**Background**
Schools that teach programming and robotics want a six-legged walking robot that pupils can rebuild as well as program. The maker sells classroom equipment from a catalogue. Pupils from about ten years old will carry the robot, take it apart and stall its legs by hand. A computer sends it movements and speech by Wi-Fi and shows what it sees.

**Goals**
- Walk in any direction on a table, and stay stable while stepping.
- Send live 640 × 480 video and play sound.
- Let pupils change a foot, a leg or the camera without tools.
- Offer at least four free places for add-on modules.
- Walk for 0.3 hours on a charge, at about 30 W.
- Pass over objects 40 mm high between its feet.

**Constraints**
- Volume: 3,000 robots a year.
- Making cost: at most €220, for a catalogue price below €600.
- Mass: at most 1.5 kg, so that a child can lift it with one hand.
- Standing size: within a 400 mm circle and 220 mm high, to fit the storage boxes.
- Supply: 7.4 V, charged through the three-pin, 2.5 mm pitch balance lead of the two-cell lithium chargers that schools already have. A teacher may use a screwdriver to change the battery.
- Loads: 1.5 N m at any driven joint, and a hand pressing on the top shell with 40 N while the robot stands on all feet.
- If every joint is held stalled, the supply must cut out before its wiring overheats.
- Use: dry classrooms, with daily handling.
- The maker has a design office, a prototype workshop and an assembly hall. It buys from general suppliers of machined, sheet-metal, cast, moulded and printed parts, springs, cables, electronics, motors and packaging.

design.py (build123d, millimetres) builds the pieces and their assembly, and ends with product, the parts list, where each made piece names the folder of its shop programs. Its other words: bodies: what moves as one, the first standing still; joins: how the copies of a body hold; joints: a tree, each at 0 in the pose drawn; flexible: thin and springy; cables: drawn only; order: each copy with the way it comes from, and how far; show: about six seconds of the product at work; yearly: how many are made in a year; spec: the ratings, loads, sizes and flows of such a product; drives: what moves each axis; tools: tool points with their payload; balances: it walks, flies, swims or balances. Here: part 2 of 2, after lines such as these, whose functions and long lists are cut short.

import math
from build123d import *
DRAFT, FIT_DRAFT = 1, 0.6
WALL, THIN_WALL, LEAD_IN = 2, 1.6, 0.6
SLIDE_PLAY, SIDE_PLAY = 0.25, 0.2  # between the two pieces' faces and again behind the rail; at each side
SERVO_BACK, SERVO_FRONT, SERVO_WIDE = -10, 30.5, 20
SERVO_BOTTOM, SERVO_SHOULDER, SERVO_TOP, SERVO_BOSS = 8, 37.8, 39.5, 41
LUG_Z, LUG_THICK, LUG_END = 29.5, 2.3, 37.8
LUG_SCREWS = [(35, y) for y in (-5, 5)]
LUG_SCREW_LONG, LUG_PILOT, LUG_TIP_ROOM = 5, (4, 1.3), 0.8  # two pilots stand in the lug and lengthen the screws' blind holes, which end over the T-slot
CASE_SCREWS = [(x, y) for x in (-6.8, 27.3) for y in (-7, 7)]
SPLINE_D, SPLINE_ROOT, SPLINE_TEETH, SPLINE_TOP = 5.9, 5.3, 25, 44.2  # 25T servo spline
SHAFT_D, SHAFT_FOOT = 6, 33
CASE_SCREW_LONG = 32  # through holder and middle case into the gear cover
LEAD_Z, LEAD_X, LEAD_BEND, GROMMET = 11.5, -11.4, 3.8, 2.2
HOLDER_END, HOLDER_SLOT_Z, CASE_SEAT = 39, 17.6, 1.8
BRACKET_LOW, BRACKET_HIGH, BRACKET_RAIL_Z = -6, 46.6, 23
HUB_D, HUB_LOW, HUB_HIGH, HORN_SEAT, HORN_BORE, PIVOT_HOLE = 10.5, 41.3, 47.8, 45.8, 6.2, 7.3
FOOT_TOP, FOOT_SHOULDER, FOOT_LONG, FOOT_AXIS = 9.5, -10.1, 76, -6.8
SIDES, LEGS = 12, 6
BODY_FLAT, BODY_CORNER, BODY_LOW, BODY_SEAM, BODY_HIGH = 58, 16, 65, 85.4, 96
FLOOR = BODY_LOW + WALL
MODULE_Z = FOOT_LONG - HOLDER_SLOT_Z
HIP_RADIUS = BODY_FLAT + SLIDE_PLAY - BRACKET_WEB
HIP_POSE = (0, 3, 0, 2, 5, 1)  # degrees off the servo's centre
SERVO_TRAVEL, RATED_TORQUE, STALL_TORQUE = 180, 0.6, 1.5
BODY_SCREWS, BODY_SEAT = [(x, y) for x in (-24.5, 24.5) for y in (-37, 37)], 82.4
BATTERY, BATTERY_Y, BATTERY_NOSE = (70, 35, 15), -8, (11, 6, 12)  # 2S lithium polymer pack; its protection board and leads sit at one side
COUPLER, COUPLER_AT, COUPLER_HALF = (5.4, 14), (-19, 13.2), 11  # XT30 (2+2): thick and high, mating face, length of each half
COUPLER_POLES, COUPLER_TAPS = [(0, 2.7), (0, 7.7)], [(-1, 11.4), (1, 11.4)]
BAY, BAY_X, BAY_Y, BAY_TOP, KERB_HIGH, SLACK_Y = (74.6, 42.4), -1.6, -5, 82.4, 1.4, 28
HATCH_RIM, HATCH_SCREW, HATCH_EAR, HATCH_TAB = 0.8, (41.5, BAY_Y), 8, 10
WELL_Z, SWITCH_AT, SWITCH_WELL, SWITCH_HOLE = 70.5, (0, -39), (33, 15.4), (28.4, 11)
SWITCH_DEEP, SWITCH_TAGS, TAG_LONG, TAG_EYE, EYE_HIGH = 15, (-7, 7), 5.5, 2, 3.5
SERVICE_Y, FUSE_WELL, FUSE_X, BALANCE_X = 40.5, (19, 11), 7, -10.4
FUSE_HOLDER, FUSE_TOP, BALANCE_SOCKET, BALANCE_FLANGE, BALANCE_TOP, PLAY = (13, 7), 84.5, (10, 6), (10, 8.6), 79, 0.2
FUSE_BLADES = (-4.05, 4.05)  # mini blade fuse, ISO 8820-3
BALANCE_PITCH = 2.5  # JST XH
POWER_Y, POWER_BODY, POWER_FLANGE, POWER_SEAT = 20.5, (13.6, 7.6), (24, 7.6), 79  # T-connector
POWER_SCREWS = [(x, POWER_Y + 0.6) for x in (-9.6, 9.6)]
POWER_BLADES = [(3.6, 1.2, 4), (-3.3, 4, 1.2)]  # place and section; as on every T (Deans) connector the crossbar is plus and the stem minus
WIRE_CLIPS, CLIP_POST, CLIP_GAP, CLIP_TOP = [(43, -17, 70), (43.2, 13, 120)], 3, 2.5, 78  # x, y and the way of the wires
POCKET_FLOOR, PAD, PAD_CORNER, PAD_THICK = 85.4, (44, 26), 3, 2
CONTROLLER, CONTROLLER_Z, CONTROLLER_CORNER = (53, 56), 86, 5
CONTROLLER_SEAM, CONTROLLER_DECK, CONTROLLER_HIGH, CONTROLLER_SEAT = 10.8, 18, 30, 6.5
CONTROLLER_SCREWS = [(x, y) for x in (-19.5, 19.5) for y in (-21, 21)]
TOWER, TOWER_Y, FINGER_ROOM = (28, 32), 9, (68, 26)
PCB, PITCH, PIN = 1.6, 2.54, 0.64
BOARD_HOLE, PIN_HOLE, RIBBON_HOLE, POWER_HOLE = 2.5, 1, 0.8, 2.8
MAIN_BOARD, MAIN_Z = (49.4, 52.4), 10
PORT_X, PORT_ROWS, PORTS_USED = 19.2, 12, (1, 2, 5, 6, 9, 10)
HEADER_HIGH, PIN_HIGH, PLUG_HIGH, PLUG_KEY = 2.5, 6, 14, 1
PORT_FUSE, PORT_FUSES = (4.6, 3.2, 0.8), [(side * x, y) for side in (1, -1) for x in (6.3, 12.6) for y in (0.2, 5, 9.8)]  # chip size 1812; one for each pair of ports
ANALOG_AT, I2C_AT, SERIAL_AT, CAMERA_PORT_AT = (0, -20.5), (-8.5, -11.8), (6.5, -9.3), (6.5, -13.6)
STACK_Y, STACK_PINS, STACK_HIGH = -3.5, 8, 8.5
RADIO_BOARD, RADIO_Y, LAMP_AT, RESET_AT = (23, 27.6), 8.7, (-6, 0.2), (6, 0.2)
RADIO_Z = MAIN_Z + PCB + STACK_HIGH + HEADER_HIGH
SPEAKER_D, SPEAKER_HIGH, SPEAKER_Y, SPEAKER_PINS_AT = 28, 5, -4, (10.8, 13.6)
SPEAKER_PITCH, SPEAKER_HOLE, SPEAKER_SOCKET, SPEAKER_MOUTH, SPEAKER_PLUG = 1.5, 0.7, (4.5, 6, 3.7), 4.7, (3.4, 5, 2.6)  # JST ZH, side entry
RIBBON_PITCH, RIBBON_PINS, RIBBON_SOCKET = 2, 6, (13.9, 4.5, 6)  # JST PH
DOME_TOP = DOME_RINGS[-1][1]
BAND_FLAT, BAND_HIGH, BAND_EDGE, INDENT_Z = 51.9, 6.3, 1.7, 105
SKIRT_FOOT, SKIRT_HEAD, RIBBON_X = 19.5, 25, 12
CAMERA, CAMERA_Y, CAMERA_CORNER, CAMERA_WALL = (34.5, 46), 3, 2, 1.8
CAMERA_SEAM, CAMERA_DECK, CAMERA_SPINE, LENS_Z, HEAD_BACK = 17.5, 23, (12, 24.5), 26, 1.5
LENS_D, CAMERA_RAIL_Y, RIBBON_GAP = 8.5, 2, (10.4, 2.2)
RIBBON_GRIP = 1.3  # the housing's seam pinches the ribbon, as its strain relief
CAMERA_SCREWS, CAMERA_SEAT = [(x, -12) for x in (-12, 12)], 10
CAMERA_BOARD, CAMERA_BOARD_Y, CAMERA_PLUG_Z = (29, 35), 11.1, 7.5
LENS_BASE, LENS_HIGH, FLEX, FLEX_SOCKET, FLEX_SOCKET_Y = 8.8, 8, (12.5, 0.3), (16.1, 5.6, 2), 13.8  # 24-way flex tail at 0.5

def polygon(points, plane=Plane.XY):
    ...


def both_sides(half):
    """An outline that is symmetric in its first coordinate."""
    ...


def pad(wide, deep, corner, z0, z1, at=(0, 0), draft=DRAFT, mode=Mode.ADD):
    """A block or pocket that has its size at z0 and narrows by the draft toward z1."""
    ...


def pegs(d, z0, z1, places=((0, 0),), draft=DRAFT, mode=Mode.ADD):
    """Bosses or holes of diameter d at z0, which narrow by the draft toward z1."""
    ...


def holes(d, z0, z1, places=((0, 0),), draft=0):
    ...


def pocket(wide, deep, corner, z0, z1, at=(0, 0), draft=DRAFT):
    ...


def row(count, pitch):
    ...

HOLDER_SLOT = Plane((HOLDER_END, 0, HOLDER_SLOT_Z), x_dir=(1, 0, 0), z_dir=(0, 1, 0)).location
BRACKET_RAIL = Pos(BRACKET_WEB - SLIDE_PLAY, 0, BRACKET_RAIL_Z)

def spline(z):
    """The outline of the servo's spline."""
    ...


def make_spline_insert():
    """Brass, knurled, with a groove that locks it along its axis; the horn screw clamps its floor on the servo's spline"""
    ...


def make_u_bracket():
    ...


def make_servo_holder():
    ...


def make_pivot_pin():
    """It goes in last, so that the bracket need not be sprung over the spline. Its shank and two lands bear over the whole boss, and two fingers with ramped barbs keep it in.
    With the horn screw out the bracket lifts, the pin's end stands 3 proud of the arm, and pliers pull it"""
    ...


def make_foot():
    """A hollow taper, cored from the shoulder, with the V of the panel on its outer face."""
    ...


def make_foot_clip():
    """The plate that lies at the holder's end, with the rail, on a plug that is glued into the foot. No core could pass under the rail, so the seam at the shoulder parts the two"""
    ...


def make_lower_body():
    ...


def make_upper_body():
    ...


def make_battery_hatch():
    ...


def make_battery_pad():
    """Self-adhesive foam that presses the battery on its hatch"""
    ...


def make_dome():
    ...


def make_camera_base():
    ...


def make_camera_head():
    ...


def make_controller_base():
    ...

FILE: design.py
def make_controller_cover():
    ceiling, board = CONTROLLER_DECK - THIN_WALL, MAIN_Z + PCB
    with BuildPart() as cover:
        pad(*CONTROLLER, CONTROLLER_CORNER, CONTROLLER_SEAM, CONTROLLER_DECK)
        pad(*TOWER, 4, CONTROLLER_DECK, CONTROLLER_HIGH, (0, TOWER_Y))
        chamfer(cover.edges().group_by(Axis.Z)[-1], 1)
        pocket(*(side - 2 * THIN_WALL for side in CONTROLLER), CONTROLLER_CORNER - THIN_WALL, CONTROLLER_SEAM, ceiling)
        pocket(*(side - 2 * THIN_WALL for side in TOWER), 4 - THIN_WALL, ceiling, CONTROLLER_HIGH - THIN_WALL, (0, TOWER_Y))
        # Windows for the digital ports, wider on the outside for the plugs' keys, and for the analogue, I2C, serial and camera ports
        for side in (-1, 1):
            pocket(3 * PITCH + 0.8 + PLUG_KEY, PORT_ROWS * PITCH + 0.8, 0.4, CONTROLLER_DECK, ceiling, (side * (PORT_X + PLUG_KEY / 2), 0), 0)
        pocket(TOWER[0], 17.4, 0.4, CONTROLLER_DECK, ceiling, (0, -16.1), 0)
        pegs(5.2, ceiling, board, CONTROLLER_SCREWS)
        holes(1.8, board, ceiling + 0.3, CONTROLLER_SCREWS, FIT_DRAFT)
        # Two ribs keep the radio board in its socket; one hole shows its lamp, the other reaches its reset button
        for side in (-1, 1):
            pad(3.4, 1.2, 0, CONTROLLER_HIGH - 1, RADIO_Z + PCB + 2 * PLAY, (side * (RADIO_BOARD[0] / 2 + 0.4), RADIO_Y))
        for d, place in ((2.4, LAMP_AT), (5, RESET_AT)):
            holes(d, CONTROLLER_HIGH, CONTROLLER_HIGH - THIN_WALL, [place])
    return cover.part


def grid(columns, rows, pitch=PITCH):
    return [(x, y) for y in row(rows, pitch) for x in row(columns, pitch)]


PORT_PINS, ANALOG_PINS, I2C_PINS, SERIAL_PINS = grid(3, PORT_ROWS), grid(8, 3), grid(4, 3), grid(4, 1)
STACK_ROW, RIBBON_ROW, SPEAKER_PINS = grid(STACK_PINS, 1), grid(RIBBON_PINS, 1, RIBBON_PITCH), grid(2, 1, SPEAKER_PITCH)


def moved(places, x, y):
    return [(u + x, v + y) for u, v in places]


def make_main_board():
    with BuildPart() as board:
        pad(*MAIN_BOARD, CONTROLLER_CORNER - THIN_WALL, 0, PCB, draft=0)
        holes(BOARD_HOLE, 0, PCB, CONTROLLER_SCREWS)
        holes(PIN_HOLE, 0, PCB, moved(PORT_PINS, -PORT_X, 0) + moved(PORT_PINS, PORT_X, 0) + moved(STACK_ROW, 0, STACK_Y))
        holes(PIN_HOLE, 0, PCB, moved(ANALOG_PINS, *ANALOG_AT) + moved(I2C_PINS, *I2C_AT) + moved(SERIAL_PINS, *SERIAL_AT))
        holes(SPEAKER_HOLE, 0, PCB, moved(SPEAKER_PINS, *SPEAKER_PINS_AT))
        holes(RIBBON_HOLE, 0, PCB, moved(RIBBON_ROW, *CAMERA_PORT_AT))
        holes(POWER_HOLE, 0, PCB, [(x, POWER_Y) for x, *_ in POWER_BLADES])
    return board.part


def make_radio_board():
    with BuildPart() as board:
        pad(*RADIO_BOARD, 2, 0, PCB, (0, RADIO_Y), 0)
        holes(PIN_HOLE, 0, PCB, moved(STACK_ROW, 0, STACK_Y))
    return board.part


def make_camera_board():
    """It stands upright, its y upward and its top side to the lens"""
    wide, high = CAMERA_BOARD
    with BuildPart() as board:
        extrude(polygon(both_sides([(wide / 2, 0), (wide / 2, high - 8), (wide / 2 - 5, high)])), PCB, dir=(0, 0, 1))
        holes(RIBBON_HOLE, 0, PCB, moved(RIBBON_ROW, 0, CAMERA_PLUG_Z - CAMERA_WALL))
    return board.part


# Bought parts

def make_servo_case():
    """Motor, four metal spur stages, ball bearing, potentiometer and driver board are inside. The servo's maker supplies it with one lug and no bottom cover: the holder is that cover."""
    long, middle = SERVO_FRONT - SERVO_BACK, (SERVO_FRONT + SERVO_BACK) / 2
    with BuildPart() as case:
        pad(long, SERVO_WIDE, 1, SERVO_BOTTOM, SERVO_SHOULDER, (middle, 0), 0)
        chamfer(case.edges().group_by(Axis.Z)[-1], 0.6)
        with BuildPart(mode=Mode.SUBTRACT):  # seam of the gear cover
            pad(long + 1, SERVO_WIDE + 1, 0, LUG_Z - 0.4, LUG_Z, (middle, 0), 0)
            pocket(long - 0.6, SERVO_WIDE - 0.6, 0.7, LUG_Z - 0.4, LUG_Z, (middle, 0), 0)
        pad(21, SERVO_WIDE - 1.4, 1, SERVO_SHOULDER, SERVO_TOP, (10.5, 0), 8)
        pegs(SERVO_WIDE - 1.4, SERVO_SHOULDER, SERVO_TOP, draft=0)
        pegs(15, SERVO_SHOULDER, SERVO_TOP - 0.6, [(18, 0)], 0)
        pegs(13, SERVO_TOP, SERVO_BOSS, draft=15)
        pocket(9.5, 15.5, 0.5, SERVO_TOP, SERVO_TOP - 0.3, (14.8, 0), 0)  # label recess
        # The one lug, with its rib and open screw holes
        pad(LUG_END - SERVO_FRONT + 2, SERVO_WIDE - 1.4, 1.5, LUG_Z, LUG_Z + LUG_THICK, ((LUG_END + SERVO_FRONT - 2) / 2, 0), 0)
        top = LUG_Z + LUG_THICK
        extrude(polygon([(SERVO_FRONT, top), (LUG_END - 1, top), (SERVO_FRONT, top + 2)], Plane.XZ), 0.7, both=True)
        holes(2.3, LUG_Z, top, LUG_SCREWS)
        holes(LUG_PILOT[0] + 2 * SIDE_PLAY, LUG_Z, LUG_Z + LUG_PILOT[1], LUG_SCREWS, 5)
        for x, y in LUG_SCREWS:
            pocket(4, 1.2, 0, LUG_Z, top, (x + 2, y), 0)
        pad(4.8, 2 * GROMMET, 1, LEAD_Z - 3, LEAD_Z + 3, (SERVO_BACK, 0), 0)  # grommet, which lays the lead along the case's end
        pegs(12, SERVO_BOTTOM, 3.5, [(19, 0)], 0)  # the motor's end, inside the holder
        holes(2.2, SERVO_BOTTOM, LUG_Z, CASE_SCREWS)
        holes(1.6, LUG_Z, CASE_SEAT + CASE_SCREW_LONG + 1.5, CASE_SCREWS)
        holes(SHAFT_D + 0.1, SHAFT_FOOT, SERVO_BOSS)
    return case.part


def make_servo_output():
    with BuildPart() as output:
        pegs(SHAFT_D, SHAFT_FOOT, SERVO_BOSS + 0.2, draft=0)
        extrude(spline(SERVO_BOSS + 0.2), SPLINE_TOP - SERVO_BOSS - 0.2, dir=(0, 0, 1))
        holes(3, SPLINE_TOP, SPLINE_TOP - 6)
    return output.part


def pan_screw(d, long, head, high, point):
    tip = d - 0.72 if point < 1 else 0.2 * d
    with BuildPart() as screw:
        profile = [(0, -long), (tip / 2, -long), (d / 2, point - long), (d / 2, 0), (head / 2, 0), (head / 2, high * 0.55), (head * 0.33, high), (0, high)]
        revolve(polygon(profile, Plane.XZ), Axis.Z)
        for size in ((d, d / 5), (d / 5, d)):
            pocket(*size, 0, high, high * 0.4, draft=0)
    return screw.part


def tapping_screw(d, long):
    return pan_screw(d, long, round(1.9 * d, 1), round(0.83 * d, 2), 0.8 * d)


def make_battery():
    with BuildPart() as battery:
        pad(*BATTERY[:2], 0, 0, BATTERY[2], draft=0)
        fillet(battery.edges().filter_by(Axis.X), 2.5)
        with Locations((BATTERY[0] / 2, BATTERY[1] / 2 - 1, BATTERY[2] / 2)):
            Box(BATTERY_NOSE[0], BATTERY_NOSE[1] + 1, BATTERY_NOSE[2], align=(Align.MAX, Align.MIN, Align.CENTER))
    return battery.part


def coupler_half(way):
    """One half of the battery's connector, along z from its mating face; y is upward."""
    thick, high = COUPLER
    with BuildPart() as half:
        pad(thick, high, 0.6, 0, way * COUPLER_HALF, (0, high / 2), 0)
        wall = 0.81 if way > 0 else 0.8
        pad(thick - 2 * wall, high - 2 * wall, 0.6, 0, 5, (0, high / 2), 0, Mode.SUBTRACT if way > 0 else Mode.ADD)
    return half.part


def make_battery_plug():
    return coupler_half(-1)


def make_battery_socket():
    return coupler_half(1)


def make_switch():
    """Its two wires are hooked through the eyes of its tags and soldered."""
    wide, deep = (side - 2 * PLAY for side in SWITCH_HOLE)
    with BuildPart() as switch:
        pad(31, 14, 0, 0, 2, draft=0)
        pad(wide, deep, 0, 0, -SWITCH_DEEP, draft=0)
        extrude(polygon([(-12.5, 2), (12.5, 2), (12.5, 5.1), (0, 3.1), (-12.5, 3)], Plane.XZ), 4.5, both=True)
        for side, x in zip((-1, 1), SWITCH_TAGS):
            pad(6.3, 0.8, 0, -SWITCH_DEEP, -SWITCH_DEEP - TAG_LONG, (x, 0), 0)
            with Locations(Plane.XZ), Locations((x, -SWITCH_DEEP - EYE_HIGH)):
                Cylinder(TAG_EYE / 2, 1, mode=Mode.SUBTRACT)
            extrude(polygon([(side * wide / 2, -WALL), (side * (wide / 2 + 0.6), -WALL), (side * wide / 2, -8)], Plane.XZ), 3, both=True)
    return switch.part


def make_fuse_holder():
    high = FUSE_TOP - WELL_Z - WALL
    with BuildPart() as holder:
        pad(*FUSE_HOLDER, 0, 0, high, draft=0)
        pocket(11.3, 4.2, 0, 0, 2, draft=0)
        for x in FUSE_BLADES:
            pocket(2.8, 0.78, 0, 2, 10, (x, 0), 0)
            pad(2.8, 0.8, 0, high, high + 5, (x, 0), 0)
    return holder.part


def make_fuse():
    with BuildPart() as fuse:
        pad(10.9, 3.8, 0.6, 0, -8.8, draft=0)
        for x in FUSE_BLADES:
            pad(2.8, 0.8, 0, 0, 7.5, (x, 0), 0)
    return fuse.part


def square_pins(side, z0, z1, places, mode=Mode.ADD):
    with Locations(*[(x, y, (z0 + z1) / 2) for x, y in places]):
        Box(side, side, abs(z1 - z0), mode=mode)


def make_balance_socket():
    high, pins = BALANCE_TOP - BODY_LOW, grid(3, 1, BALANCE_PITCH)
    with BuildPart() as socket:
        pad(*BALANCE_SOCKET, 0, 0, high, draft=0)
        pad(*BALANCE_FLANGE, 0, WALL, 2 * WALL, draft=0)
        pocket(8.3, 4.3, 0, 0, 6, draft=0)
        square_pins(PIN, 1, high + 3, pins)
    return socket.part


def make_power_socket():
    """z = 0 is its mouth."""
    flange = POWER_SEAT - (CONTROLLER_Z + MAIN_Z - 7.5)
    with BuildPart() as socket:
        pad(*POWER_BODY, 0.6, 0, -13, draft=0)
        pad(*POWER_FLANGE, 1, flange, flange + WALL, draft=0)
        holes(2.3, flange, flange + WALL, moved(POWER_SCREWS, 0, -POWER_Y))
        for x, wide, deep in POWER_BLADES:
            pocket(wide - 0.02, deep - 0.02, 0, 0, -8.5, (x, 0), 0)
            pad(1.2, 4, 0, -13, -17.5, (x, 0), 0)
    return socket.part


def make_power_plug():
    """z = 0 lies on the board's underside."""
    with BuildPart() as plug:
        pad(*POWER_BODY, 0.6, 0, -7.5, draft=0)
        for x, wide, deep in POWER_BLADES:
            pad(wide, deep, 0, -7.5, -15.5, (x, 0), 0)
            pegs(2.6, 0, PCB + 1, [(x, 0)], 0)
    return plug.part


def make_speaker():
    with BuildPart() as speaker:
        radius = SPEAKER_D / 2
        revolve(polygon([(0, 1.2), (radius - 2, 0.6), (radius - 2, 0), (radius, 0), (radius, 2.4), (7.5, 3), (7.5, SPEAKER_HIGH), (0, SPEAKER_HIGH)], Plane.XZ), Axis.Z)
    return speaker.part


def make_speaker_socket():
    """z = 0 lies on the board, and the mouth looks along y."""
    (wide, deep, high), (plug_wide, plug_long, plug_high) = SPEAKER_SOCKET, SPEAKER_PLUG
    floor = (high - plug_high) / 2
    with BuildPart() as socket:
        pad(wide, deep, 0, 0, high, (0, SPEAKER_MOUTH - deep / 2), 0)
        pocket(plug_wide + 0.1, plug_long, 0, floor, high - floor + 0.1, (0, SPEAKER_MOUTH + 1 - plug_long / 2), 0)
        pocket(1.1, plug_long, 0, floor, high, (0, SPEAKER_MOUTH + 1 - plug_long / 2), 0)  # keyway
        square_pins(0.45, -PCB - 1, 0, SPEAKER_PINS)
        for x, _ in SPEAKER_PINS:
            pad(0.45, 3, 0, high / 2 - 0.25, high / 2 + 0.25, (x, SPEAKER_MOUTH - 2.5), 0)
    return socket.part


def make_speaker_plug():
    (wide, long, high), top = SPEAKER_PLUG, SPEAKER_SOCKET[2]
    floor, y = (top - high) / 2, SPEAKER_MOUTH + 1 - long / 2
    with BuildPart() as plug:
        pad(wide, long, 0, floor, top - floor, (0, y), 0)
        pad(1, long, 0, floor, top, (0, y), 0)  # key
        pad(SPEAKER_SOCKET[0], 0.8, 0, floor, top - floor, (0, SPEAKER_MOUTH + 0.6), 0)
        for x, _ in SPEAKER_PINS:
            pocket(0.43, 3.4, 0, top / 2 - 0.24, top / 2 + 0.24, (x, SPEAKER_MOUTH - 2.3), 0)
    return plug.part


def header(wide, deep, pins):
    with BuildPart() as strip:
        pad(wide, deep, 0, 0, HEADER_HIGH, draft=0)
        square_pins(PIN, -PCB - 1, HEADER_HIGH + PIN_HIGH, pins)
    return strip.part


def make_port_header():
    return header(3 * PITCH, PORT_ROWS * PITCH, PORT_PINS)


def make_port_fuse():
    wide, deep, high = PORT_FUSE
    with BuildPart() as fuse:
        pad(wide, deep, 0, 0, high, draft=0)
    return fuse.part


def make_stack_header():
    return header(STACK_PINS * PITCH, PITCH, STACK_ROW)


def make_stack_socket():
    with BuildPart() as socket:
        pad(STACK_PINS * PITCH + 0.4, PITCH, 0, 0, STACK_HIGH, draft=0)
        square_pins(PIN, -PCB - 1, 0, STACK_ROW)
        square_pins(PIN - 0.02, STACK_HIGH - 6.5, STACK_HIGH, STACK_ROW, Mode.SUBTRACT)
    return socket.part


def make_servo_plug():
    """Its rib, at the minus end, passes the controller's cover only the right way round."""
    with BuildPart() as plug:
        pad(3 * PITCH + 0.3, PITCH - 0.1, 0, 0, PLUG_HIGH, draft=0)
        chamfer(plug.edges().filter_by(Axis.Z).group_by(Axis.Y)[-1], 0.6)
        pad(2 * PLUG_KEY, 0.8, 0, 0, PLUG_HIGH, (1.5 * PITCH + 0.15, 0), 0)
        square_pins(PIN - 0.02, 0, PIN_HIGH, grid(3, 1), Mode.SUBTRACT)
        square_pins(WIRE + 0.3, PIN_HIGH - 0.5, PLUG_HIGH, grid(3, 1), Mode.SUBTRACT)
    return plug.part


def make_ribbon_socket():
    wide, deep, high = RIBBON_SOCKET
    with BuildPart() as socket:
        pad(wide, deep, 0, 0, high, draft=0)
        pocket(wide - 1, deep - 1, 0, high, 1.5, draft=0)
        pocket(4, 1.2, 0, high, 1.5, (0, deep / 2 - 0.4), 0)  # keyway
        square_pins(0.5, -PCB - 1, high - 1, RIBBON_ROW)
    return socket.part


def make_ribbon_plug():
    wide, deep, high = RIBBON_SOCKET
    with BuildPart() as plug:
        pad(wide - 1.1, deep - 1.1, 0, 1.5, high, draft=0)
        pad(3.8, 1, 0, 1.5, high, (0, deep / 2 - 0.5), 0)  # key
        pad(wide, deep, 0, high, high + 2, draft=0)
        square_pins(0.48, 1.5, high - 0.5, RIBBON_ROW, Mode.SUBTRACT)
    return plug.part


def make_lens():
    """Sensor, holder and lens come as one module on a flex tail, and are stuck on the board"""
    reach = LENS_Z - CAMERA_WALL - FLEX_SOCKET_Y
    with BuildPart() as lens:
        pad(LENS_BASE, LENS_BASE, 0.5, 0, 3, draft=0)
        pegs(LENS_D - 0.5, 3, LENS_HIGH - 2, draft=0)
        pegs(LENS_D + 1, LENS_HIGH - 2, LENS_HIGH, draft=0)
        holes(LENS_D - 2, LENS_HIGH, LENS_HIGH - 0.8, draft=55)
        z = (FLEX_SOCKET[2] - FLEX[1]) / 2
        pad(6, 2, 0, z, z + FLEX[1], (0, -LENS_BASE / 2), 0)
        pad(FLEX[0], reach - LENS_BASE / 2 - 1, 0, z, z + FLEX[1], (0, -(reach + LENS_BASE / 2 + 1) / 2), 0)
    return lens.part


def make_flex_socket():
    wide, deep, high = FLEX_SOCKET
    with BuildPart() as socket:
        pad(wide, deep, 0, 0, high, draft=0)
        pocket(FLEX[0] + 0.1, deep, 0, (high - FLEX[1]) / 2 + 0.01, (high + FLEX[1]) / 2 - 0.01, (0, deep / 2 - 0.1), 0)
    return socket.part


# Leads. A leg's two flat leads share a spiral wrap from under the dome, then part. Points are (outward, to the left, up) for that leg.
WIRE, RIBBON_WIRE, POWER_WIRE = 1.25, 1.4, 2.4
WRAP_D, WRAP_WALL, WRAP_PITCH, WRAP_GAP = 5.8, 0.7, 7.5, 2
UNDER_RIM = (BODY_HIGH + INDENT_Z) / 2
WRAPPED = [
    [(46, -14, UNDER_RIM), (53, -18, 101), (61, -23, 103), (73, -28, 106), (88, -29, 109), (109, -28, 111)],
    [(46, -6, UNDER_RIM), (53, -12, 101), (60, -17, 104), (70, -19, 108), (83, -20, 112), (98, -19, 114), (117, -14, 115)],
    [(44, 4, UNDER_RIM), (52, 3, 100.5), (56, 2, 106), (61, 0, 112), (70, -1, 117), (84, -2, 123), (99, -2, 127), (112, 2, 128), (122, 9, 127), (127, 18, 125)],
    [(39, -23, UNDER_RIM), (47, -26, 101), (59, -29, 103), (72, -31, 105), (86, -29, 108), (98, -21, 112), (108, -12, 116)],
    [(43, -19, UNDER_RIM), (51, -20, 101), (66, -22, 107), (83, -25, 114), (100, -25, 120), (115, -21, 123), (126, -14, 124), (134, -2, 123)],
    [(46, 6, UNDER_RIM), (53, 12, 101), (61, 19, 106), (72, 23, 111), (87, 22, 116), (106, 18, 121)],
]
HIP_LOOPS = [
    [(121, -29, 109), (124, -28, 99), (111, -25, 87), (94, -20, 74)],
    [(128, -14, 113), (135, -22, 106), (132, -35, 95), (118, -39, 84), (96, -24, 73)],
    [(126, 27, 121), (118, 26, 113), (114, 6, 108), (112, -14, 104), (107, -24, 91), (95, -21, 75)],
    [(117, -2, 117), (124, -4, 109), (118, -14, 103), (108, -22, 91), (95, -20, 75)],
    [(136, 8, 119), (129, 9, 110), (116, -9, 104), (105, -21, 89), (94, -19, 74)],
    [(117, 13, 121), (125, 2, 115), (126, -17, 104), (114, -28, 90), (96, -22, 74)],
]
KNEE_LOOPS = [
    [(121, -27, 113), (123, -25, 121), (108, -23, 120), (92, -17, 116), (91, 2, 110), (95, 20, 96), (103, 24, 68), (121, 27, 49), (140, 20, 51)],
    [(125, -6, 115), (130, 12, 109), (129, 33, 92), (130, 36, 66), (139, 24, 52)],
    [(131, 29, 121), (136, 42, 109), (143, 55, 85), (143, 45, 60), (142, 26, 52)],
    [(118, -2, 121), (133, 12, 114), (154, 34, 90), (151, 37, 62), (144, 22, 52)],
    [(143, 10, 119), (151, 23, 107), (152, 37, 88), (149, 39, 64), (143, 26, 52)],
    [(117, 21, 122), (132, 32, 112), (150, 37, 93), (160, 36, 68), (148, 23, 53)],
]
LEAD_FREE, LEAD_FREE_WAY = [(3, -13.8, LEAD_Z), (0, -14, LEAD_Z)], [(-1, 0.35, 0), (-1, 0.8, 0)]  # where the loop of a hip and of a knee meets its servo's flank
LEG_PORTS = [(1, 1), (1, 2), (-1, 2), (-1, 1), (-1, 0), (1, 0)]  # side of the controller, and pair of ports
UP, PLUG_TOP = Vector(0, 0, 1), CONTROLLER_Z + MAIN_Z + PCB + HEADER_HIGH + PLUG_HIGH


def on_leg(leg, points):
    return [Vector(p).rotate(Axis.Z, leg * 360 / LEGS) for p in points]


def at(place, *point):
    return (place * Pos(*point)).position


def toward(place, *way):
    return at(place, *way) - place.position


def curve(points, first, last):
    return Edge.make_spline([Vector(p) for p in points], [Vector(first).normalized(), Vector(last).normalized()], scale=False)


def trunk(leg):
    """The way of a leg's two leads from their plugs to the wrap's outer end."""
    side, pair = LEG_PORTS[leg]
    plug = Vector(side * PORT_X, (row(PORT_ROWS, PITCH)[PORTS_USED[2 * pair]] + PITCH / 2), PLUG_TOP)
    wrapped = on_leg(leg, WRAPPED[leg])
    foot = wrapped[0] - (wrapped[1] - wrapped[0]).normalized() * 5
    between = lambda t, z: Vector(plug.X + (foot.X - plug.X) * t, plug.Y + (foot.Y - plug.Y) * t, z)
    return curve([plug, between(0.15, PLUG_TOP + 7), between(0.45, PLUG_TOP + 8), between(0.7, PLUG_TOP), between(0.95, UNDER_RIM + 3), *wrapped[1:]], UP, wrapped[-1] - wrapped[-2])


def stations(way, across, step, start=0, last=None):
    """Planes along a way, x across it without twist; with last, they twist evenly to end so."""
    count, planes = max(round((way.length - start) / step), 2), []
    for k in range(count + 1):
        t = (start + (way.length - start) * k / count) / way.length
        along = way % t
        across = (across - along * across.dot(along)).normalized()
        planes.append(Plane(way @ t, x_dir=across, z_dir=along))
    twist = math.degrees(math.atan(planes[-1].y_dir.dot(last) / planes[-1].x_dir.dot(last))) if last else 0
    return [Plane(p.origin, x_dir=p.x_dir.rotate(Axis((0, 0, 0), p.z_dir), twist * k / count), z_dir=p.z_dir) for k, p in enumerate(planes)]


def make_wrap(leg):
    """A spiral-cut tube, as it lies on the leads."""
    way, per_turn = trunk(leg), 10
    start = way.param_at_point(on_leg(leg, WRAPPED[leg])[2 if leg == 2 else 1]) * way.length - (0 if leg == 2 else 8)
    planes = stations(way, UP, WRAP_PITCH / per_turn, start)
    band = round((WRAP_PITCH - WRAP_GAP) / WRAP_PITCH * per_turn)
    turns, outer = range(len(planes) - band), WRAP_D / 2
    rims = [Edge.make_spline([planes[k + ahead].from_local_coords(Vector(r, 0).rotate(Axis.Z, 360 * k / per_turn)) for k in turns], parameters=list(turns))
            for r, ahead in ((outer, 0), (outer, band), (outer - WRAP_WALL, band), (outer - WRAP_WALL, 0))]
    sides = [Face.make_surface_from_curves(a, b) for a, b in zip(rims, rims[1:] + rims[:1])]
    ends = [Face.make_surface_from_curves(Edge.make_line(rims[0] @ t, rims[1] @ t), Edge.make_line(rims[3] @ t, rims[2] @ t)) for t in (0, 1)]
    with BuildPart() as wrap:
        add(Solid(Shell(sides + ends)).fix())
    return wrap.part


# Where everything stands. Modules 1 to 6 are the hips, 7 to 12 the knees
HIPS = [Rot(0, 0, leg * 360 / LEGS) * Pos(HIP_RADIUS, 0, MODULE_Z) for leg in range(LEGS)]
THIGHS = [hip * Rot(0, 0, angle) for hip, angle in zip(HIPS, HIP_POSE)]
KNEES = [thigh * HOLDER_SLOT * Rot(180, 0, 0) * BRACKET_RAIL.inverse() for thigh in THIGHS]
BRACKETS, SERVOS = HIPS + KNEES, THIGHS + KNEES
FEET = [knee * HOLDER_SLOT for knee in KNEES]
DOWN = Rot(180, 0, 0)
IN_CONTROLLER = Pos(0, 0, CONTROLLER_Z)
ON_MAIN = IN_CONTROLLER * Pos(0, 0, MAIN_Z + PCB)
IN_CAMERA = Pos(0, CAMERA_Y, DOME_TOP + SLIDE_PLAY)
ON_CAMERA_BOARD = IN_CAMERA * Plane((0, CAMERA_BOARD_Y, CAMERA_WALL), x_dir=(-1, 0, 0), z_dir=(0, 1, 0)).location
RIBBON_ENDS = [ON_MAIN * Pos(*CAMERA_PORT_AT), ON_CAMERA_BOARD * Pos(0, CAMERA_PLUG_Z - CAMERA_WALL) * DOWN]
PLUGS = [ON_MAIN * Pos(side * PORT_X, row(PORT_ROWS, PITCH)[PORTS_USED[2 * pair + knee]], HEADER_HIGH) * Rot(0, 0, 90 - 90 * side) for knee in (0, 1) for side, pair in LEG_PORTS]
ON_SWITCH = Pos(*SWITCH_AT, WELL_Z) * DOWN
ON_FUSE, ON_BALANCE = Pos(FUSE_X, SERVICE_Y, WELL_Z + WALL), Pos(BALANCE_X, SERVICE_Y, BODY_LOW)
ON_COUPLER = Plane((*COUPLER_AT, FLOOR), x_dir=(0, -1, 0), z_dir=(-1, 0, 0)).location
ON_SPEAKER_PORT = IN_CONTROLLER * Pos(*SPEAKER_PINS_AT, MAIN_Z) * DOWN
ON_POWER = IN_CONTROLLER * Pos(0, POWER_Y, MAIN_Z - 7.5)

if __name__ == "__main__":
    bracket, holder, pivot, foot, case, output = make_u_bracket(), make_servo_holder(), make_pivot_pin(), make_foot(), make_servo_case(), make_servo_output()
    case_screw, lug_screw, shell_screw, body_screw = tapping_screw(2, CASE_SCREW_LONG), tapping_screw(2, LUG_SCREW_LONG), tapping_screw(2.2, 9.5), tapping_screw(2.9, 9.5)
    horn_screw, servo_plug, port_header, ribbon_socket, ribbon_plug = pan_screw(3, 6, 5.6, 2.4, 0.36), make_servo_plug(), make_port_header(), make_ribbon_socket(), make_ribbon_plug()
    insert, clip, port_fuse = make_spline_insert(), make_foot_clip(), make_port_fuse()
    assembly = Compound(children=[
        Pos() * make_lower_body(),  # Lower body-1
        Pos() * make_upper_body(),  # Upper body-1
        *[Pos(x, y, BODY_SEAT) * DOWN * body_screw for x, y in BODY_SCREWS],  # Body screw
        Pos() * make_battery_hatch(),  # Battery hatch-1
        Pos(*HATCH_SCREW, FLOOR) * DOWN * shell_screw,  # Shell screw-1
        Pos(0, BATTERY_Y, FLOOR) * make_battery(),  # Battery-1
        Pos(0, BATTERY_Y, POCKET_FLOOR - WALL) * DOWN * make_battery_pad(),  # Battery pad-1
        ON_COUPLER * make_battery_plug(),  # Battery plug-1
        ON_COUPLER * make_battery_socket(),  # Battery socket-1
        ON_SWITCH * make_switch(),  # Switch-1
        ON_FUSE * make_fuse_holder(),  # Fuse holder-1
        ON_FUSE * Pos(0, 0, 2) * make_fuse(),  # Fuse-1
        ON_BALANCE * make_balance_socket(),  # Balance socket-1
        ON_POWER * make_power_socket(),  # Power socket-1
        IN_CONTROLLER * make_controller_base(),  # Controller base-1
        IN_CONTROLLER * make_controller_cover(),  # Controller cover-1
        *[IN_CONTROLLER * Pos(x, y, CONTROLLER_SEAT) * DOWN * shell_screw for x, y in CONTROLLER_SCREWS],  # Shell screw
        IN_CONTROLLER * Pos(0, SPEAKER_Y, THIN_WALL) * make_speaker(),  # Speaker-1
        IN_CONTROLLER * Pos(0, 0, MAIN_Z) * make_main_board(),  # Main board-1
        IN_CONTROLLER * Pos(0, POWER_Y, MAIN_Z) * make_power_plug(),  # Power plug-1
        ON_SPEAKER_PORT * make_speaker_socket(),  # Speaker socket-1
        ON_SPEAKER_PORT * make_speaker_plug(),  # Speaker plug-1
        *[ON_MAIN * Pos(side * PORT_X, 0) * port_header for side in (1, -1)],  # Port header
        *[ON_MAIN * Pos(x, y) * port_fuse for x, y in PORT_FUSES],  # Port fuse
        ON_MAIN * Pos(0, STACK_Y) * make_stack_socket(),  # Stack socket-1
        IN_CONTROLLER * Pos(0, STACK_Y, RADIO_Z) * DOWN * make_stack_header(),  # Stack header-1
        IN_CONTROLLER * Pos(0, 0, RADIO_Z) * make_radio_board(),  # Radio board-1
        *[place * servo_plug for place in PLUGS],  # Servo plug
        *[place * ribbon_socket for place in RIBBON_ENDS],  # Ribbon socket
        *[place * ribbon_plug for place in RIBBON_ENDS],  # Ribbon plug
        Pos() * make_dome(),  # Dome-1
        IN_CAMERA * make_camera_base(),  # Camera base-1
        IN_CAMERA * make_camera_head(),  # Camera head-1
        *[IN_CAMERA * Pos(x, y, CAMERA_SEAT) * DOWN * shell_screw for x, y in CAMERA_SCREWS],  # Shell screw
        *[Pos(x, y, POWER_SEAT + WALL) * shell_screw for x, y in POWER_SCREWS],  # Shell screw
        ON_CAMERA_BOARD * make_camera_board(),  # Camera board-1
        ON_CAMERA_BOARD * Pos(0, FLEX_SOCKET_Y, PCB) * make_flex_socket(),  # Flex socket-1
        ON_CAMERA_BOARD * Pos(0, LENS_Z - CAMERA_WALL, PCB) * make_lens(),  # Lens-1
        *[place * bracket for place in BRACKETS],  # U-bracket
        *[place * insert for place in BRACKETS],  # Spline insert
        *[place * output for place in BRACKETS],  # Servo output
        *[place * Pos(0, 0, HORN_SEAT) * horn_screw for place in BRACKETS],  # Horn screw
        *[place * case for place in SERVOS],  # Servo case
        *[place * holder for place in SERVOS],  # Servo holder
        *[place * pivot for place in SERVOS],  # Pivot pin
        *[place * Pos(x, y, CASE_SEAT) * DOWN * case_screw for place in SERVOS for x, y in CASE_SCREWS],  # Case screw
        *[place * Pos(x, y, LUG_Z + LUG_THICK) * lug_screw for place in SERVOS for x, y in LUG_SCREWS],  # Lug screw
        *[place * foot for place in FEET],  # Foot
        *[place * clip for place in FEET],  # Foot clip
        Pos() * make_wrap(0),  # Wrap A-1
        Pos() * make_wrap(1),  # Wrap B-1
        Pos() * make_wrap(2),  # Wrap C-1
        Pos() * make_wrap(3),  # Wrap D-1
        Pos() * make_wrap(4),  # Wrap E-1
        Pos() * make_wrap(5),  # Wrap F-1
    ])


def listed(vector):
    return [round(v, 3) for v in vector]


def copies(name, first, last=None):
    return [f"{name}-{n}" for n in range(first, (last or first) + 1)]


def servo_side(n):
    """What swings with the case of servo n."""
    return [f"Servo case-{n}", f"Servo holder-{n}", f"Pivot pin-{n}", *copies("Case screw", 4 * n - 3, 4 * n), *copies("Lug screw", 2 * n - 1, 2 * n)]


def bracket_side(n):
    return [f"U-bracket-{n}", f"Spline insert-{n}", f"Servo output-{n}", f"Horn screw-{n}"]


def put(names, way=None, travel=None, **more):
    step = {"put": [names] if isinstance(names, str) else names, **more}
    return {**step, "from": listed(way), "travel": travel} if way else step


def module_steps(n):
    """The bracket goes over the servo, sinks onto the spline and is then pinned."""
    place, bracket = SERVOS[n - 1], BRACKETS[n - 1]
    up, rise = toward(place, 0, 0, 1), SPLINE_TOP - HUB_LOW + 0.05
    return [
        {"group": f"servo {n}", "steps": [
            put([f"Servo case-{n}", f"Servo output-{n}"]),
            put(f"Servo holder-{n}", -up, 35),
            put(copies("Case screw", 4 * n - 3, 4 * n), -up, 30),
            put(copies("Lug screw", 2 * n - 1, 2 * n), up, 15)]},
        {"group": f"bracket {n}", "steps": [put(f"Spline insert-{n}"), put(f"U-bracket-{n}", up, 60)]},  # the bracket is moulded round its insert
        {"group": f"module {n}", "steps": [
            put(f"@servo {n}"),
            put(f"@bracket {n}", path=[listed(up * rise), listed(toward(bracket, -30, 0, 0))]),
            put(f"Horn screw-{n}", up, 10),
            put(f"Pivot pin-{n}", -up, 15)]},
    ]


def leg_steps(n):
    foot = {"group": f"foot {n}", "steps": [put(f"Foot-{n}"), put(f"Foot clip-{n}", UP, 15)]}
    return [*module_steps(n), *module_steps(n + LEGS), foot, {"group": f"leg {n}", "steps": [
        put(f"@module {n}"),
        put(f"@module {n + LEGS}", toward(THIGHS[n - 1], 0, 1, 0), 45),
        put(f"@foot {n}", -UP, 25)]}]


def wires(stops, d, finishes):
    """The wires of a flat cable; a stop is (body, plane, pitch, offset from the flat)."""
    return [{"d": d, "finish": finish, "through": [[body, listed(plane.from_local_coords((k * pitch, offset, 0))), listed(plane.z_dir)] for body, plane, pitch, offset in stops]}
            for k, finish in zip(row(len(finishes), 1), finishes)]

def servo_lead(leg, knee):
    """Signal, plus and minus, from the plug to the servo's grommet."""
    place, body = SERVOS[leg + LEGS * knee], f"{'shin' if knee else 'thigh'} {leg + 1}"
    outward = LEG_PORTS[leg][0]
    side, shared = outward if knee else -outward, stations(trunk(leg), Vector(outward, 0, 0), 7)
    stops = [("frame", plane, PITCH if k == 0 else WIRE, side * (PITCH if k == 0 else WIRE) / 2) for k, plane in enumerate(shared)]
    stops.insert(0, ("frame", shared[0].offset(PIN_HIGH - PLUG_HIGH), *stops[0][2:]))
    # At the servo it hugs the case, round the corner and along the flank, and so stays clear of the bracket's web at any angle
    end, bend = shared[-1], LEAD_X + LEAD_BEND
    corner = [(bend + Vector(-LEAD_BEND, 0).rotate(Axis.Z, angle).X, bend + Vector(-LEAD_BEND, 0).rotate(Axis.Z, angle).Y, Vector(0, 1).rotate(Axis.Z, angle)) for angle in (90, 45, 0)]
    hugging = [Plane(at(place, x, y, LEAD_Z), x_dir=toward(place, 0, 0, 1), z_dir=toward(place, *way)) for x, y, way in (*corner, (LEAD_X, -GROMMET, (0, 1, 0)))]
    clear = Plane(at(place, *LEAD_FREE[knee]), x_dir=toward(place, 0, 0, 1), z_dir=toward(place, *LEAD_FREE_WAY[knee]))
    loop = curve([end.from_local_coords((0, side * WIRE / 2, 0)), *on_leg(leg, (KNEE_LOOPS if knee else HIP_LOOPS)[leg]), clear.origin], end.z_dir, clear.z_dir)
    free = stations(loop, end.x_dir, 12, last=clear.x_dir)
    flip = math.copysign(1, free[-1].x_dir.dot(clear.x_dir))
    stops += [("frame" if k < len(free) / 3 else f"thigh {leg + 1}" if k < len(free) - 1 else body, plane, WIRE, 0) for k, plane in enumerate(free) if k]
    stops += [(body, Plane(plane.origin, x_dir=plane.x_dir * flip, z_dir=plane.z_dir), WIRE, 0) for plane in hugging]
    return wires(stops, WIRE, ("white plastic", "white plastic", "black plastic"))


def camera_ribbon():
    first, last = (at(place, 0, 0, RIBBON_SOCKET[2] + 2) for place in RIBBON_ENDS)
    back, flat, gap = Vector(0, -1, 0), BODY_HIGH + RIBBON_GAP[1] / 2, at(IN_CAMERA, 0, -CAMERA[1] / 2, CAMERA_SEAM - RIBBON_GRIP / 2)
    rim, across = Vector(RIBBON_X, -BAND_FLAT, flat), Vector(1, 0, 0)
    ways = [
        curve([first, (7, -17, 114), (8, -24, 117), (10, -32, 111), (11, -37, 101), rim - back * 8], UP, back),
        Edge.make_line(rim - back * 8, rim + back * 2),
        curve([rim + back * 2, (14, -62, 100), (22, -68, 112), (27, -70, 126), (17, -67, 140), (3, -58, 154), (-1, -47, 163), (-1, -35, 168), gap + back * 2], back, -back),
        Edge.make_line(gap + back * 2, gap - back * 3),
        curve([gap - back * 3, last], -back, -back),
    ]
    planes = [plane for way in ways for plane in stations(way, across, 9, last=across)[:-1]] + [Plane(last, x_dir=across, z_dir=-back)]
    return wires([("frame", plane, RIBBON_PITCH if k in (0, len(planes) - 1) else RIBBON_WIRE + 0.1, 0) for k, plane in enumerate(planes)], RIBBON_WIRE, ["white plastic"] * RIBBON_PINS)


def wire(d, finish, points, first, last):
    planes = stations(curve(points, first, last), Vector(0.3, 0.5, 0.8), 5)
    return wires([("frame", plane, 0, 0) for plane in planes], d, [finish])


def harness():
    """Battery, its connector, fuse, switch and power socket in series, the balance lead and the speaker's leads"""
    nose, red, black, white = BATTERY[0] / 2 - BATTERY_NOSE[0], "red plastic", "black plastic", "white plastic"
    right, left, front = Vector(1, 0, 0), Vector(-1, 0, 0), Vector(0, 1, 0)
    plug, socket = ([at(ON_COUPLER, x, y, way * COUPLER_HALF) for x, y in COUPLER_POLES + COUPLER_TAPS] for way in (-1, 1))
    fuse_in, fuse_out = (at(ON_FUSE, x, 0, FUSE_TOP - WELL_Z + 1) for x in FUSE_BLADES)
    switch_in, switch_out = (at(ON_SWITCH, x, -0.4, -SWITCH_DEEP - EYE_HIGH) for x in SWITCH_TAGS)
    plus, minus = (at(ON_POWER, x, 2, -15.5) for x, *_ in POWER_BLADES)
    leads = []
    for d, finish, end in zip((POWER_WIRE, POWER_WIRE, WIRE, WIRE), (black, red, red, white), plug):
        leads += wire(d, finish, [(nose, end.Y, max(end.Z, FLOOR + 3.2)), end], left, left)

    def slack(start, z, y=SLACK_Y):
        """The loop behind the battery's socket, which lets it hang out of the hatch."""
        radius, x = (y - start.Y) / 2, start.X - 5
        turn = [Vector(x, start.Y + radius, start.Z + (z - start.Z) * k / 4) + Vector(0, -radius).rotate(Axis.Z, -45 * k) for k in range(5)]
        return [start, *turn, (x + 13, y, z)]

    def round_the_bay(z):
        (x0, y0, _), (x1, y1, _) = WIRE_CLIPS
        return [(24.5, -30.3, z + 2), (33, -30.4, z), (39.5, -27.6, z), (x0, y0, z), (46.4, -8, z), (47, 2, z), (x1, y1, z)]

    leads += [
        *wire(POWER_WIRE, black, [*slack(socket[0], 69.7), (-11, SLACK_Y + 1.4, 70.5), (-5.6, 27.6, 72), minus], left, -front),
        *wire(POWER_WIRE, red, [*slack(socket[1], 74.7), (-12, 28.6, 75), (-4, 31, 78.5), (0.5, 34.6, 84), fuse_in], left, (0.3, 1, 0.1)),
        *wire(POWER_WIRE, red, [switch_in, (-1, -34.4, 89.2), (5, -33, 89), (11.5, -32.3, 86.5), (17, -31.8, 79), *round_the_bay(73), (34, 23, 73), (23, 29, 74), (15.6, 32.4, 79), (12.6, 35.4, 85), fuse_out], (1, 1, 0), (-0.2, 1, 0.1)),
        *wire(POWER_WIRE, red, [switch_out, (13.5, -35.4, 88.4), (18.4, -33.2, 83.5), *round_the_bay(75.8), (33, 21.5, 76), (22, 25.4, 75), (12, 29, 73.5), (5.6, 27.6, 73), plus], (1, 1, 0), -front),
    ]
    taps = [(socket[0] + Vector(0, 0, 1.9), 72.2, SLACK_Y + 1.6), (socket[3], 78.4, SLACK_Y + 1.6), (socket[2], 78.4, SLACK_Y)]
    for (start, z, y), x, finish in zip(taps, row(3, BALANCE_PITCH), (black, white, red)):
        pin = at(ON_BALANCE, x, 0, BALANCE_TOP - BODY_LOW + 2)
        leads += wire(WIRE, finish, [*slack(start, z, y), (pin.X - 4, y + 1.4 + (z < 75), z + 1.2), (pin.X - 0.6, 35, pin.Z - 0.6), pin], left, front)
    # The speaker's leads, about 45 long, lie half round its magnet, so that the board lifts 30 with them plugged in
    for (x, _), radius, finish in zip(SPEAKER_PINS, (10, 11.5), (red, black)):
        end = at(ON_SPEAKER_PORT, x, SPEAKER_MOUTH + 1, SPEAKER_SOCKET[2] / 2)
        loop = [at(IN_CONTROLLER * Pos(0, SPEAKER_Y) * Rot(0, 0, angle), radius, 0, THIN_WALL + up) for angle, up in ((180, 2.8), (225, 4), (270, 4.4), (315, 4.8), (360, 5.4))]
        leads += wire(1, finish, [*loop, end], (0, -1, 0.4), front)
    return leads


def made(name, material="ABS", finish="white plastic"):
    return {name: {"folder": name.lower().replace(" ", "_").replace("-", "_"), "material": material, "finish": finish}}


def bought(name, what, finish, grams, **more):
    return {name: {"bought": what, "finish": finish, "grams": grams, **more}}


def stride(tripod, lift, swing):
    """One tripod lifts and reaches forward while the other pushes back."""
    move = {}
    for n in range(1, LEGS + 1):
        forward, lifted = 1 if n in (1, 2, 6) else -1, n % 2 == tripod
        move[f"hip {n}"], move[f"knee {n}"] = forward * swing * (1 if lifted else -1), lift * lifted
    return {"move": move, "seconds": 0.45}


SERVO = "digital servo 7.4 V, 1.5 N m, 0.16 s per 60 deg, 180 deg, metal gears, ball bearing, 25T spline; 40.5 x 20 case, ordered with one lug and no bottom cover"
LEG_NUMBERS, MODULES, WRAPS = range(1, LEGS + 1), range(1, 2 * LEGS + 1), [f"Wrap {letter}" for letter in "ABCDEF"]
AXES = [(f"hip {n}", n, "frame", f"thigh {n}", HIP_POSE[n - 1]) for n in LEG_NUMBERS] + [(f"knee {n}", n + LEGS, f"thigh {n}", f"shin {n}", 0) for n in LEG_NUMBERS]

product = {
    "name": "Hexapod robot",
    "yearly": 3000,
    "pieces": {
        **made("Lower body"), **made("Upper body"), **made("Battery hatch"), **made("Dome"), **made("Camera base"), **made("Camera head"),
        **made("Controller base"), **made("Controller cover"), **made("U-bracket"), **made("Servo holder"), **made("Foot"), **made("Foot clip"),
        **made("Pivot pin", "acetal (POM)"), **made("Battery pad", "foam", "black foam"),
        **made("Main board", "FR4", "green"), **made("Radio board", "FR4", "green"), **made("Camera board", "FR4", "green"),
        **bought("Servo case", SERVO, "black plastic", 55),
        **bought("Servo output", SERVO, "brass", 2, threads=[{"male": False, "d": 3, "pitch": 0.5, "from": [0, 0, SPLINE_TOP], "to": [0, 0, SPLINE_TOP - 6]}]),
        **bought("Spline insert", "knurled insert for servo horns, 25T spline, 7.6 x 4.5", "brass", 0.9, material="brass C360"),
        "Horn screw": {"bought": "ISO7045 M3x6", "finish": "blackened steel"},  # bought with a nylon locking patch on its thread
        "Case screw": {"bought": f"TAPPING 2x{CASE_SCREW_LONG}"}, "Lug screw": {"bought": f"TAPPING 2x{LUG_SCREW_LONG}"}, "Shell screw": {"bought": "TAPPING 2.2x9.5"}, "Body screw": {"bought": "TAPPING 2.9x9.5"},
        **bought("Battery", "protected lithium polymer battery 2S 7.4 V 1300 mAh 30C, cut-off at 6.0 V, 8.5 V and 30 A, with thermistor and fused cell taps", "blue plastic", 80),
        **bought("Battery plug", "keyed cable plug XT30 (2+2), 30 A peak", "yellow plastic", 1.5),
        **bought("Battery socket", "keyed cable socket XT30 (2+2), 30 A peak", "yellow plastic", 1.5),
        **bought("Switch", "snap-in rocker switch, 30 A 14 V DC, solder tags", "black plastic", 7),
        **bought("Fuse holder", "holder for a mini blade fuse, 30 A, solder tags", "black plastic", 3),
        **bought("Fuse", "mini blade fuse 15 A 32 V", "blue plastic", 0.5),
        **bought("Balance socket", "panel socket JST XH, 3 pins, 3 A", "white plastic", 1),
        **bought("Power socket", "T-connector socket with flange, 50 A", "red plastic", 3),
        **bought("Power plug", "T-connector plug for boards, 50 A", "red plastic", 2),
        **bought("Speaker", "speaker 28 mm, 8 ohm, 1 W", "black plastic", 5),
        **bought("Speaker socket", "keyed board socket JST ZH, 2 pins, side entry, 1 A", "white plastic", 0.1),
        **bought("Speaker plug", "keyed cable plug JST ZH, 2 pins, 1 A", "white plastic", 0.1),
        **bought("Port header", "pin header 3 x 12, 2.54 mm, 3 A a pin", "black plastic", 2),
        **bought("Port fuse", "resettable fuse, chip size 1812, holds 0.75 A, trips at 1.5 A, 13.2 V", "black plastic", 0.1),
        **bought("Stack socket", "socket strip 1 x 8, 2.54 mm", "black plastic", 0.6),
        **bought("Stack header", "pin header 1 x 8, 2.54 mm", "black plastic", 0.4),
        **bought("Servo plug", "keyed servo plug, 3 pins, 2.54 mm, 3 A", "black plastic", 0.4),
        **bought("Ribbon socket", "board socket JST PH, 6 pins", "white plastic", 0.3),
        **bought("Ribbon plug", "cable plug JST PH, 6 pins", "white plastic", 0.3),
        **bought("Lens", "camera module OV2640 with JPEG encoder, lens and 24-way flex tail", "black plastic", 1.5),
        **bought("Flex socket", "flex connector Hirose FH12-24S-0.5SH", "white plastic", 0.3),
        **{name: {"bought": f"spiral wrap 6 mm, length for leg {n}", "material": "HDPE", "finish": "black plastic", "flexible": True} for n, name in zip(LEG_NUMBERS, WRAPS)},
    },
    "bodies": {
        "frame": ["Lower body-1"],
        **{f"thigh {n}": servo_side(n) + bracket_side(n + LEGS) for n in LEG_NUMBERS},
        **{f"shin {n}": servo_side(n + LEGS) + [f"Foot-{n}", f"Foot clip-{n}"] for n in LEG_NUMBERS},
    },
    "joins": [
        # Legs, feet and camera click in by detents, which have ramps both ways so that a hand pulls them off again
        *[[f"U-bracket-{n}", "Lower body-1", "snap"] for n in LEG_NUMBERS],
        *[[f"U-bracket-{n + LEGS}", f"Servo holder-{n}", "snap"] for n in LEG_NUMBERS],
        *[[f"Foot clip-{n}", f"Servo holder-{n + LEGS}", "snap"] for n in LEG_NUMBERS],
        *[[f"Foot clip-{n}", f"Foot-{n}", "glue"] for n in LEG_NUMBERS],
        *[[f"Pivot pin-{n}", f"Servo holder-{n}", "snap"] for n in MODULES],
        *[[f"U-bracket-{n}", f"Spline insert-{n}", "overmould"] for n in MODULES],
        ["Dome-1", "Upper body-1", "snap"], ["Camera base-1", "Dome-1", "snap"], ["Switch-1", "Lower body-1", "snap"],
        ["Battery pad-1", "Upper body-1", "glue"], ["Speaker-1", "Controller base-1", "glue"], ["Lens-1", "Camera board-1", "glue"],
        *[[part, "Main board-1", "solder"] for part in (*copies("Port fuse", 1, len(PORT_FUSES)), "Power plug-1", "Speaker socket-1", "Port header-1", "Port header-2", "Stack socket-1", "Ribbon socket-1")],
        ["Stack header-1", "Radio board-1", "solder"], ["Ribbon socket-2", "Camera board-1", "solder"], ["Flex socket-1", "Camera board-1", "solder"],
        # Plugs and the fuse hold by the springs of their contacts, not by a press fit
        ["Battery plug-1", "Battery socket-1", "press"], ["Fuse-1", "Fuse holder-1", "press"], ["Power plug-1", "Power socket-1", "press"], ["Stack header-1", "Stack socket-1", "press"],
        ["Speaker plug-1", "Speaker socket-1", "press"],
        *[[f"Ribbon plug-{n}", f"Ribbon socket-{n}", "press"] for n in (1, 2)],
        *[[f"Servo plug-{n}", f"Port header-{1 if LEG_PORTS[(n - 1) % LEGS][0] > 0 else 2}", "press"] for n in MODULES],
    ],
    # The ranges are the servos' own. Past about 70 degrees a leg meets a neighbour that stands still, which the software prevents
    "joints": [{"name": name, "type": "hinge", "on": on, "moves": moves, "at": listed(at(SERVOS[n - 1], 0, 0, BRACKET_RAIL_Z if n > LEGS else HOLDER_SLOT_Z)),
                "axis": listed(toward(SERVOS[n - 1], 0, 0, 1)), "range": [-SERVO_TRAVEL / 2 - pose, SERVO_TRAVEL / 2 - pose]} for name, n, on, moves, pose in AXES],
    "drives": [{"joint": name, "by": [f"Servo case-{n}", f"Servo output-{n}"], "rated": RATED_TORQUE, "peak": STALL_TORQUE, "speed": 375, "brake": False} for name, n, *_ in AXES],
    "tools": [{"on": f"Foot-{n}", "at": listed(at(FEET[n - 1], FOOT_AXIS, 0, -FOOT_LONG)), "payload_kg": 0} for n in LEG_NUMBERS],
    "balances": True,
    # Battery rail, 7.4 V (8.4 full), 4 A walking, 24 A with all servos stalled (27 A on a full pack): protected battery (39 A cells), its plug, 15 A fuse, 30 A switch,
    #   T-connector, main board, in 16 AWG wire. The fuse passes a start of all servos, and opens within a minute when all are held stalled, unless the port fuses trip first.
    #   The switch is the only stop and cuts servos and logic. The cell taps pass the battery's plug, unswitched, and end in the charging socket beside the fuse.
    # Each servo has its driver and potentiometer inside and takes 2 A stalled (2.3 A on a full pack) from that rail, by its own three-wire lead and keyed plug:
    #   hips 1 to 6 on digital ports 5, 9, 21, 17, 13, 1, and each knee on the next port. Each port's signal pin has a 1 k series resistor.
    #   Ports 0 and 1, 2 and 3 and so on, always one with a servo and one free, take their plus through a shared resettable fuse, which holds 0.75 A and trips at 1.5 A.
    # Logic rail, 3.3 V, 1 A: from the battery rail through a resettable fuse, a diode and a step-down converter on the main board. It feeds
    #   the controller chip, the radio board (by the stacking header), the camera (by the six-wire ribbon) and the amplifier (speaker by two leads and a keyed plug).
    # Camera rails, 2.8 V and 1.2 V, 0.1 A: from two regulators on the camera board, by the module's flex tail.
    "cables": [*(w for leg in range(LEGS) for knee in (0, 1) for w in servo_lead(leg, knee)), *camera_ribbon(), *harness()],
    "order": [
        put("Lower body-1"),
        put("Switch-1", -UP, 25),
        # The harness is soldered on the bench; its sockets drop in from above, and its last two ends are soldered to the switch's tags, which stand clear above the open shell
        put(["Fuse holder-1", "Balance socket-1", "Power socket-1"], UP, 30),
        put(copies("Shell screw", 8, 9), UP, 20),
        {"group": "upper body", "steps": [put("Upper body-1"), put("Battery pad-1", -UP, 10)]},
        put("@upper body", UP, 30),
        put(copies("Body screw", 1, 4), -UP, 30),
        put("Fuse-1", -UP, 20),
        # The socket hangs out of the hatch on its slack leads. It is plugged there, and goes straight in with the battery
        {"group": "battery", "steps": [put(["Battery-1", "Battery plug-1"]), put("Battery socket-1", (-1, 0, 0), 10)]},
        put("@battery", -UP, 25),
        put("Battery hatch-1", turn={"at": [BAY_X - BAY[0] / 2 - HATCH_RIM, BAY_Y, BODY_LOW], "axis": [0, 1, 0], "angle": 20}, path=[[1.4, 0, -0.5], [0, 0, -15]]),
        put("Shell screw-1", -UP, 15),
        {"group": "main board", "steps": [
            put("Main board-1"), put(["Port header-1", "Port header-2", "Stack socket-1", "Ribbon socket-1", *copies("Port fuse", 1, len(PORT_FUSES))], UP, 10), put(["Power plug-1", "Speaker socket-1"], -UP, 10),
            put("Speaker plug-1", (0, -1, 0), 6)]},  # it comes on the speaker's leads, and is pushed in while the board is held over the base
        {"group": "radio board", "steps": [put("Radio board-1"), put("Stack header-1", -UP, 10)]},
        {"group": "controller", "steps": [
            put("Controller base-1"), put("Speaker-1", UP, 15), put("@main board", UP, 25), put("@radio board", UP, 15), put("Controller cover-1", UP, 25),
            put(copies("Shell screw", 2, 5), -UP, 20)]},
        put("@controller", UP, 30),
        *[step for n in LEG_NUMBERS for step in (*leg_steps(n), put(f"@leg {n}", -UP, 55))],
        {"group": "camera board", "steps": [
            put("Camera board-1"), put("Flex socket-1", (0, 1, 0), 10), put("Lens-1", UP, 15), put("Ribbon socket-2", (0, -1, 0), 10), put("Ribbon plug-2", (0, -1, 0), 10)]},
        {"group": "camera", "steps": [
            put("Camera base-1"), put("@camera board", UP, 25), put("Camera head-1", UP, 35), put(copies("Shell screw", 6, 7), -UP, 25)]},
        # These plugs come on the leads of the servos and the camera
        put(copies("Servo plug", 1, LEGS) + ["Ribbon plug-1"], UP, 15),
        put(copies("Servo plug", LEGS + 1, 2 * LEGS), UP, 15),
        *[put(f"{name}-1", in_place="wound") for name in WRAPS],
        put("Dome-1", UP, 40),
        put("@camera", (0, -1, 0), 50),
    ],
    "show": [
        stride(1, 25, 0), stride(1, 0, 16), stride(0, 25, 0), stride(0, 0, 16), stride(1, 25, 0), stride(1, 0, 16), stride(0, 25, 0), stride(0, 0, 0),
        {"move": {"knee 3": 90}, "seconds": 0.7},
        {"move": {"hip 3": -25}, "seconds": 0.4}, {"move": {"hip 3": 25}, "seconds": 0.6},
        {"move": {"hip 3": 0, "knee 3": 0}, "seconds": 0.7},
    ],
    "spec": {"grams": 1350, "size": [None, None, 190], "volts": 7.4, "watts": 30, "run_hours": 0.3,
             "loads": [{"joint": "hip 1", "newton_metres": STALL_TORQUE}, {"joint": "knee 1", "newton_metres": STALL_TORQUE}, {"on": "Dome-1", "newtons": 40, "way": [0, 0, -1]}]},
}
